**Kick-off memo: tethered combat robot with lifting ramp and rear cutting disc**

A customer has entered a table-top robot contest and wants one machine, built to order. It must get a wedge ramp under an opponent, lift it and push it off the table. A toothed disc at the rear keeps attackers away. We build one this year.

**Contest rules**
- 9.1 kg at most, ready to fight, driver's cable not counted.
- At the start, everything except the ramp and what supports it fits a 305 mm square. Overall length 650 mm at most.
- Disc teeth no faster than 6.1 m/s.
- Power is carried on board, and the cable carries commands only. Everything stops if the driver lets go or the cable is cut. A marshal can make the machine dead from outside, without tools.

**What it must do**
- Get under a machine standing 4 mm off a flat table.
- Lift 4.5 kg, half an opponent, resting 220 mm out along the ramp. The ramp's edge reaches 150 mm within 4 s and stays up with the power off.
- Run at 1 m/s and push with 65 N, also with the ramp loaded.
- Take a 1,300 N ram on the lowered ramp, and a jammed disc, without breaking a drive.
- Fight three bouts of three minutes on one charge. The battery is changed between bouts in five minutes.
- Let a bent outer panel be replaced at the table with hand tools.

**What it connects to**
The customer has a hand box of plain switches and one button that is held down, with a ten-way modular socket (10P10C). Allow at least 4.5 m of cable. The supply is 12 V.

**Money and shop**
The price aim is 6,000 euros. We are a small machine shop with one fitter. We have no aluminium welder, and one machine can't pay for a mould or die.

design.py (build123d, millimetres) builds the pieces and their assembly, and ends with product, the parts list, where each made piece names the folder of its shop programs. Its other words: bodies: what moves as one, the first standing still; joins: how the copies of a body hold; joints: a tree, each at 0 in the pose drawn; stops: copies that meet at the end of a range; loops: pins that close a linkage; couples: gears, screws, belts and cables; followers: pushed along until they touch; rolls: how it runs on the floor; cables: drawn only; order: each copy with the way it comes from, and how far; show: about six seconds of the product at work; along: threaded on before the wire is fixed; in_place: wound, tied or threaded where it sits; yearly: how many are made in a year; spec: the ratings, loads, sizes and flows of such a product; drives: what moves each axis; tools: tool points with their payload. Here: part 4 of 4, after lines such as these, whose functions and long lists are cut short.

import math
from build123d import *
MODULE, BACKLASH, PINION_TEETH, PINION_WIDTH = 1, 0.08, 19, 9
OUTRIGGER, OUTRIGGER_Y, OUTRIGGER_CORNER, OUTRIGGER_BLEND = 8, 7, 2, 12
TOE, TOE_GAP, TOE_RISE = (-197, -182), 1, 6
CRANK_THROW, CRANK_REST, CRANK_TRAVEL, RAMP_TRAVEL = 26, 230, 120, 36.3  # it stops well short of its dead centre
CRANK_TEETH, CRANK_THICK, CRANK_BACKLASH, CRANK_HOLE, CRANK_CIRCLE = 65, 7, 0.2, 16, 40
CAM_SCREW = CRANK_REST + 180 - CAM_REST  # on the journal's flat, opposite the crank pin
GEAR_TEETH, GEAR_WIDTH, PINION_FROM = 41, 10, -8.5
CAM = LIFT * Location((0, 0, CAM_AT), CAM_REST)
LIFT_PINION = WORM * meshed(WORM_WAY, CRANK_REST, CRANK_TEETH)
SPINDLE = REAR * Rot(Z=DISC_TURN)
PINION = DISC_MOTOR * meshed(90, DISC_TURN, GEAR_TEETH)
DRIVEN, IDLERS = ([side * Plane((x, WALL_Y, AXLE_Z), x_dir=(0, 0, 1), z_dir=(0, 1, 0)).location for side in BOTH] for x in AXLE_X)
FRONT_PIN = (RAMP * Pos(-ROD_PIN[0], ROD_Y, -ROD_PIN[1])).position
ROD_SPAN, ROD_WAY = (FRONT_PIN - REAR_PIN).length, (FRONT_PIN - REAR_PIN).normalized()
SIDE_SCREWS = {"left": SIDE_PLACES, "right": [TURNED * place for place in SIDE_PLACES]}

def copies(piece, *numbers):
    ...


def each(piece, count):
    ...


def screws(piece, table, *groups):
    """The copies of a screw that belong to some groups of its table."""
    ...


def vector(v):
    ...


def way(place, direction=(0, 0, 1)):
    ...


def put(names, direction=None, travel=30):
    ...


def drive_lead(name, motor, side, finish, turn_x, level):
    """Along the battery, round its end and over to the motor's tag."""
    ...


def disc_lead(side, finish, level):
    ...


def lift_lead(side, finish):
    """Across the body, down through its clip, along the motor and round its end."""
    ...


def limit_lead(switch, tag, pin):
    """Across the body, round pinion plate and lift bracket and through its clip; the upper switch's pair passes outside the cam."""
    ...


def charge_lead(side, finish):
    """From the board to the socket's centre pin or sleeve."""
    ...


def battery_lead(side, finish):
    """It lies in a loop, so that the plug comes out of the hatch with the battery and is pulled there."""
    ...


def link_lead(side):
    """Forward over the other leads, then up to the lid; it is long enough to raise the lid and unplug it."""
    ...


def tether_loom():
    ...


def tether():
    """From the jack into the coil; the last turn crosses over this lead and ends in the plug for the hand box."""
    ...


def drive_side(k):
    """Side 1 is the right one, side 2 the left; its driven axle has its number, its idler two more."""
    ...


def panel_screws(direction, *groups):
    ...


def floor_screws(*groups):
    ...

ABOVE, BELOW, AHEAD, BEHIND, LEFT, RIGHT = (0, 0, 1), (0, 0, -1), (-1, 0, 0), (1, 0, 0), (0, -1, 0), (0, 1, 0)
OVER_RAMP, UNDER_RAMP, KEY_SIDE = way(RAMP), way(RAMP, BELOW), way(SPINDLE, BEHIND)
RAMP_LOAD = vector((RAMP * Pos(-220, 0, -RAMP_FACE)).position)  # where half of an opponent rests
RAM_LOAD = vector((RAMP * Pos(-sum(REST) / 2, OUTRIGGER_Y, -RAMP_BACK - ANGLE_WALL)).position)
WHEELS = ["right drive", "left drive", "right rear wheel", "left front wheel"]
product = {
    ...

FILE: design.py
    "loops": [{"between": ["push rod", "ramp"], "at": vector(FRONT_PIN), "axis": list(RIGHT)}],
    "couples": [
        *[{"follows": WHEELS[n + 1], "drive": WHEELS[n - 1], "between": copies("Sprocket", n + 2, n), "belt": f"Chain-{n}"} for n in (1, 2)],
        {"follows": "lift pinion", "drive": "lift", "ratio": -CRANK_TEETH / PINION_TEETH, "between": ["Lift pinion-1", "Crank gear-1"]},
        {"follows": "disc pinion", "drive": "disc", "ratio": -GEAR_TEETH / PINION_TEETH, "between": ["Disc pinion-1", "Disc gear-1"]},
    ],
    "followers": [{"joint": joint, "between": [f"Switch lever-{n}", "Limit cam-1"], "toward": -1}
                  for n, joint in ((1, "lower limit"), (2, "upper limit"))],
    # Speeds are those without load; the wheels' and the disc's rated torques hold for a bout of three minutes, and their peaks are
    # the motors' stall torques. The lift's peak is where its clutch slips. The disc's teeth run at 4.6 m/s; 6.1 is allowed.
    "drives": [
        *[{"joint": WHEELS[n - 1], "by": [f"Drive motor-{n}", f"Drive motor shaft-{n}"], "rated": 1.4, "peak": 3.8, "speed": 1710} for n in (1, 2)],
        {"joint": "lift", "by": ["Lift gearbox-1", "Lift motor shaft-1"], "rated": 5.8, "peak": 11, "speed": 52},
        {"joint": "disc", "by": ["Disc motor-1", "Disc motor shaft-1"], "rated": 0.4, "peak": 1.3, "speed": 5810},
    ],
    "tools": [{"on": "Ramp-1", "at": RAMP_LOAD, "payload_kg": 4.5}],
    "rolls": {"along": list(AHEAD), "wheels": [[name, f"Tyre-{n}"] for n, name in enumerate(WHEELS, 1)]},
    # Supply: one rail, 12 V from the 4.5 Ah pack: its own 30 A blade fuse, removable link, main relay K1 (40 A); 2.5 mm2.
    # All motors at their rating take 17 A; all stalled or starting at once, 39 A behind the pack's 0.07 ohm.
    # K2 to K9 are 35 A automotive motor relays: they make 15 A at a start and 29 A at a reversal, and break 15 A in a jam.
    # Right and left drive motors (5.5 A each, 15 A stalled): relays K6, K7 and K8, K9, resettable 6.5 A fuses F6 and F7; 1 mm2 pairs.
    # Disc motor (4.6 A, 15 A stalled): relays K4, K5, resettable 5 A fuse F5; 1 mm2 pair. These fuses trip within 30 s of a stall.
    # Lift motor (1.2 A, 2.2 A with its clutch slipping, 5 A stalled): relays K2, K3, resettable 2 A fuse F4; 0.5 mm2 pair.
    # Limit switches, normally closed: the upper one breaks the coil of K2 (up), the lower one that of K3 (down); one XH plug.
    # K2 makes the lift's red lead positive; that lead is soldered to the tag that raises the ramp.
    # Charging: the rear socket, centre plus, reaches the pack through the 2 A resettable fuse F3, with the link pulled.
    # Tether and loom, ten cores in an earthed screen: 12 V feed through the 1 A resettable fuse F2, enable, and eight relay coils.
    # Stop: a held two-pole button in the hand box. One pole earths the enable core, the low side of K1's coil; the other takes the feed
    # to the direction switches. Letting go opens both, so no one short in the tether runs a motor: feed to enable drops K1, and feed
    # to screen trips F2. A cut tether or a pulled link also stops every motor.
    "cables": [
        tether(),
        tether_loom(),
        battery_lead(1, "red rubber"), battery_lead(-1, "black rubber"),
        link_lead(1), link_lead(-1),
        drive_lead("right", DRIVEN[0], 1, "red rubber", 76.5, 40), drive_lead("right", DRIVEN[0], -1, "black rubber", 72, 22),
        drive_lead("left", DRIVEN[1], 1, "red rubber", 206, 34), drive_lead("left", DRIVEN[1], -1, "black rubber", 206, 20),
        disc_lead(1, "red rubber", 83), disc_lead(-1, "black rubber", 73),
        lift_lead(-1, "red rubber"), lift_lead(1, "black rubber"),
        limit_lead(0, 0, -1.5), limit_lead(0, 2, -0.5), limit_lead(1, 0, 0.5), limit_lead(1, 2, 1.5),
        charge_lead(1, "red rubber"), charge_lead(-1, "black rubber"),
    ],
    "order": [
        put("Floor-1"),
        put(each("Floor cleat", 4), ABOVE),
        *[step for k in (1, 2) for step in (
            {"group": f"stop {k}", "steps": [put(f"Battery stop-{k}"), put(f"Battery liner-{4 * k}", (BEHIND, AHEAD)[k - 1])]},
            put(f"@stop {k}", ABOVE))],
        floor_screws("cleats", "stops"),
        *[step for k in (1, 2) for step in (
            {"group": f"strap {k}", "steps": [put(f"Battery strap-{k}"), put(copies("Strap nut", 2 * k - 1, 2 * k), ABOVE),
                                              *[put(f"Battery liner-{4 * k - 3 + n}", side, 20) for n, side in enumerate((BELOW, RIGHT, LEFT))]]},
            put(f"@strap {k}", ABOVE, 110))],
        floor_screws("straps"),
        {"group": "worm drive", "steps": [
            put(["Lift gearbox-1", "Lift motor-1", "Lift motor tags-1", "Lift motor shaft-1"]),
            put("Clutch shaft-1", RIGHT),
            put("Pinion set screw-1", way(LIFT_PINION, BEHIND))]},
        {"group": "pinion plate", "steps": [put("Pinion plate-1"), put(["Pinion bush-1", "Crank outer bush-1"], LEFT)]},
        {"group": "lift unit", "steps": [
            put("Lift bracket-1"),
            put("Crank bush-1", RIGHT),
            put("@worm drive", LEFT, 50),
            put(each("Lift motor screw", 4), RIGHT),
            put("Friction washer-1", RIGHT),
            put("Lift pinion-1", RIGHT),
            put("Crank gear-1", RIGHT, 40),
            *[put(name, RIGHT) for name in ("Friction washer-2", "Clutch washer-1", "Lift clutch spring-1", "Clutch nut-1")],
            put("Limit cam-1", LEFT),
            put("Cam set screw-1", way(CAM * Rot(Z=CAM_SCREW), BEHIND)),
            *[step for n in (1, 2) for step in (
                {"group": f"switch {n}", "steps": [
                    put(f"Switch plate-{n}"),
                    put([f"Limit switch-{n}", f"Switch lever-{n}", f"Switch terminals-{n}"], LEFT),
                    put(copies("Switch screw", 2 * n - 1, 2 * n), LEFT)]},
                put(f"@switch {n}", LEFT))],
            put(each("Switch plate washer", 4), LEFT),
            put(each("Switch plate screw", 4), LEFT),
            *[put(f"{piece}-{n}", side) for n, side in ((1, LEFT), (2, RIGHT)) for piece in ("Lead clip", "Clip washer", "Clip screw")],
            put("Pin washer-1", RIGHT),
            put(["Rod end-1", "Rod end ball-1"], RIGHT),
            put("Crank pin-1", RIGHT),
            put(each("Plate spacer", 3), RIGHT),
            put("@pinion plate", RIGHT),
            put(each("Plate washer", 3), RIGHT),
            put(each("Plate screw", 3), RIGHT, 50)]},
        put("@lift unit", ABOVE, 110),
        floor_screws("lift"),
        {"group": "board", "steps": [
            put("Relay board-1"),
            *[put([f"Motor socket-{n}", f"Motor plug-{n}"], LEFT) for n in range(1, 5)],
            *[put([f"Power socket-{n}", f"Power plug-{n}"], LEFT) for n in (1, 2)],
            put(["Loom socket-1", "Loom plug-1"], LEFT),
            put(["Limit socket-1", "Limit plug-1"], LEFT),
            put(["Charge lead socket-1", "Charge lead plug-1"], LEFT)]},
        {"group": "right side", "steps": [*drive_side(1), put(each("Standoff", 6), LEFT), put("@board", LEFT), put(each("Board screw", 6), LEFT)]},
        put("@right side", RIGHT, 160),
        {"group": "left side", "steps": drive_side(2)},
        put("@left side", LEFT, 160),
        floor_screws("walls"),
        {"group": "motor and pinion", "steps": [
            put(["Disc motor-1", "Disc motor shaft-1"]), put("Disc pinion-1", BEHIND), put("Pinion set screw-2", way(PINION, BEHIND))]},
        {"group": "housing", "steps": [put("Gear housing-1"), put(["Bearing outer ring-1", "Bearing inner ring-1"], BEHIND)]},
        {"group": "disc clutch", "steps": [
            put("Disc shaft-1"),
            *[put(name, AHEAD, 40) for name in ("Friction washer-3", "Disc gear-1", "Friction washer-4", "Clutch washer-2", "Disc clutch spring-1")]]},
        {"group": "disc drive", "steps": [
            put("Backing plate-1"),
            put(["Front bearing outer ring-1", "Front bearing inner ring-1"], BEHIND),
            put(each("Dowel", 2), BEHIND),
            put("@motor and pinion", AHEAD),
            put(each("Disc motor screw", 4), BEHIND),
            put("Rear panel-1", BEHIND),
            put("@disc clutch", BEHIND, 40),
            put("Clutch lock nut-1", AHEAD),
            put("@housing", BEHIND, 70),
            put("Housing cover-1", BEHIND, 50),
            panel_screws(BEHIND, "cover"),
            put(each("Housing bolt", 4), BEHIND, 50),
            put("Spacer-1", BEHIND, 50),
            put("Disc key-1", KEY_SIDE),
            put("Disc hub-1", BEHIND, 40),
            put("Drive dog-1", way(SPINDLE, AHEAD)),
            put("Disc-1", BEHIND),
            put("Disc washer-1", BEHIND),
            put("Spring washer-1", BEHIND),
            put("Disc bolt-1", BEHIND),
            put(["Charging socket-1", "Charging contacts-1"], BEHIND),
            put("Charging socket nut-1", AHEAD)]},
        put("@disc drive", BEHIND, 120),
        panel_screws(BEHIND, "rear cleats"),
        {"group": "front", "steps": [put("Front panel-1"), put("Outrigger-1", AHEAD), put(each("Outrigger screw", 3), BEHIND)]},
        put("@front", AHEAD),
        panel_screws(AHEAD, "front cleats"),
        put(each("Corner post", 4), ABOVE, 110),
        put(["Front rail-1", "Rear rail-1"], ABOVE),
        panel_screws(BEHIND, "rear"),
        panel_screws(AHEAD, "front"),
        put(each("Side rail", 2), ABOVE),
        put("Side panel-1", LEFT),
        put(screws("Side screw", SIDE_SCREWS, "left"), LEFT),
        put("Side panel-2", RIGHT),
        put(screws("Side screw", SIDE_SCREWS, "right"), RIGHT),
        {"group": "rod", "steps": [
            put("Push rod-1"), put("Jam nut-1", vector(-ROD_WAY)), put("Jam nut-2", vector(ROD_WAY)),
            put(["Rod end-2", "Rod end ball-2"], vector(ROD_WAY))]},
        put("@rod", vector(ROD_WAY), 60),
        {"group": "lid", "steps": [
            put("Lid-1"),
            put(each("Lid rib", 2), BELOW),
            panel_screws(ABOVE, "lid ribs"),
            put(["Tether jack-1", "Tether plug-1"], ABOVE),
            put("Jack guard-1", ABOVE, 40),
            put(each("Guard screw", 2), ABOVE),
            put(["Link socket-1", "Power link-1"], ABOVE),
            put(each("Link screw", 2), ABOVE)]},
        put("@lid", ABOVE, 40),
        panel_screws(ABOVE, "lid"),
        {"group": "ramp", "steps": [
            put("Ramp-1"),
            put(["Ramp rib-1", "Ramp doubler-1"], UNDER_RAMP),
            panel_screws(OVER_RAMP, "ramp"),
            put(["Hinge body leaf-1", "Hinge ramp leaf-1"], OVER_RAMP),
            put([*each("Brass hinge screw", 3), "Steel hinge screw-1"], OVER_RAMP)]},
        put("@ramp", ABOVE, 120),
        panel_screws(ABOVE, "hinge"),
        put("Pin washer-2", vector(ROD_WAY), 20),
        put("Rib pin-1", LEFT),
        put("Rib pin nut-1") | {"path": [[0, 7.5, 0], [30, 0, 0]]},
        put(["Battery-1", "Battery fuse-1", "Battery socket-1", "Battery plug-1"], BELOW, 70),
        {"group": "hatch", "steps": [put("Battery hatch-1"), put("Battery pad-1", ABOVE)]},
        put("@hatch", BELOW),
        put(each("Hatch screw", 2), BELOW),
        put("Label-1", LEFT),
        put("Hand box plug-1", ABOVE),
        put(each("Tape", 2)) | {"in_place": "wound"},
        put("Cable tie-1") | {"in_place": "tied"},
    ],
    "show": [
        {"move": {"roll": 250}, "seconds": 0.8},
        {"move": {"lift": CRANK_TRAVEL}, "seconds": 2.4},
        {"move": {"roll": 450}, "seconds": 0.6},
        {"move": {"lift": 0}, "seconds": 2.4},
        {"move": {"roll": 0, "disc": 5400}, "seconds": 1.2, "steady": True},
    ],
    "spec": {
        "grams": 8300, "volts": 12, "watts": 300, "run_hours": 0.05,
        "work": [{"drive": "lift", "by": "motor", "out": "ramp", "travel": 34, "newtons": 9900, "rated": 5800}],
        "loads": [{"on": "Ramp-1", "newtons": 45, "way": list(BELOW), "at": RAMP_LOAD}, {"on": "Front panel-1", "newtons": 65, "way": list(BEHIND)},
                  {"on": "Outrigger-1", "newtons": 80, "way": list(ABOVE), "at": [sum(TOE) / 2, OUTRIGGER_Y, TOE_GAP]},
                  {"on": "Outrigger-1", "newtons": 700, "way": UNDER_RAMP, "at": RAM_LOAD},
                  {"joint": "disc", "newton_metres": 2}],
    },
}
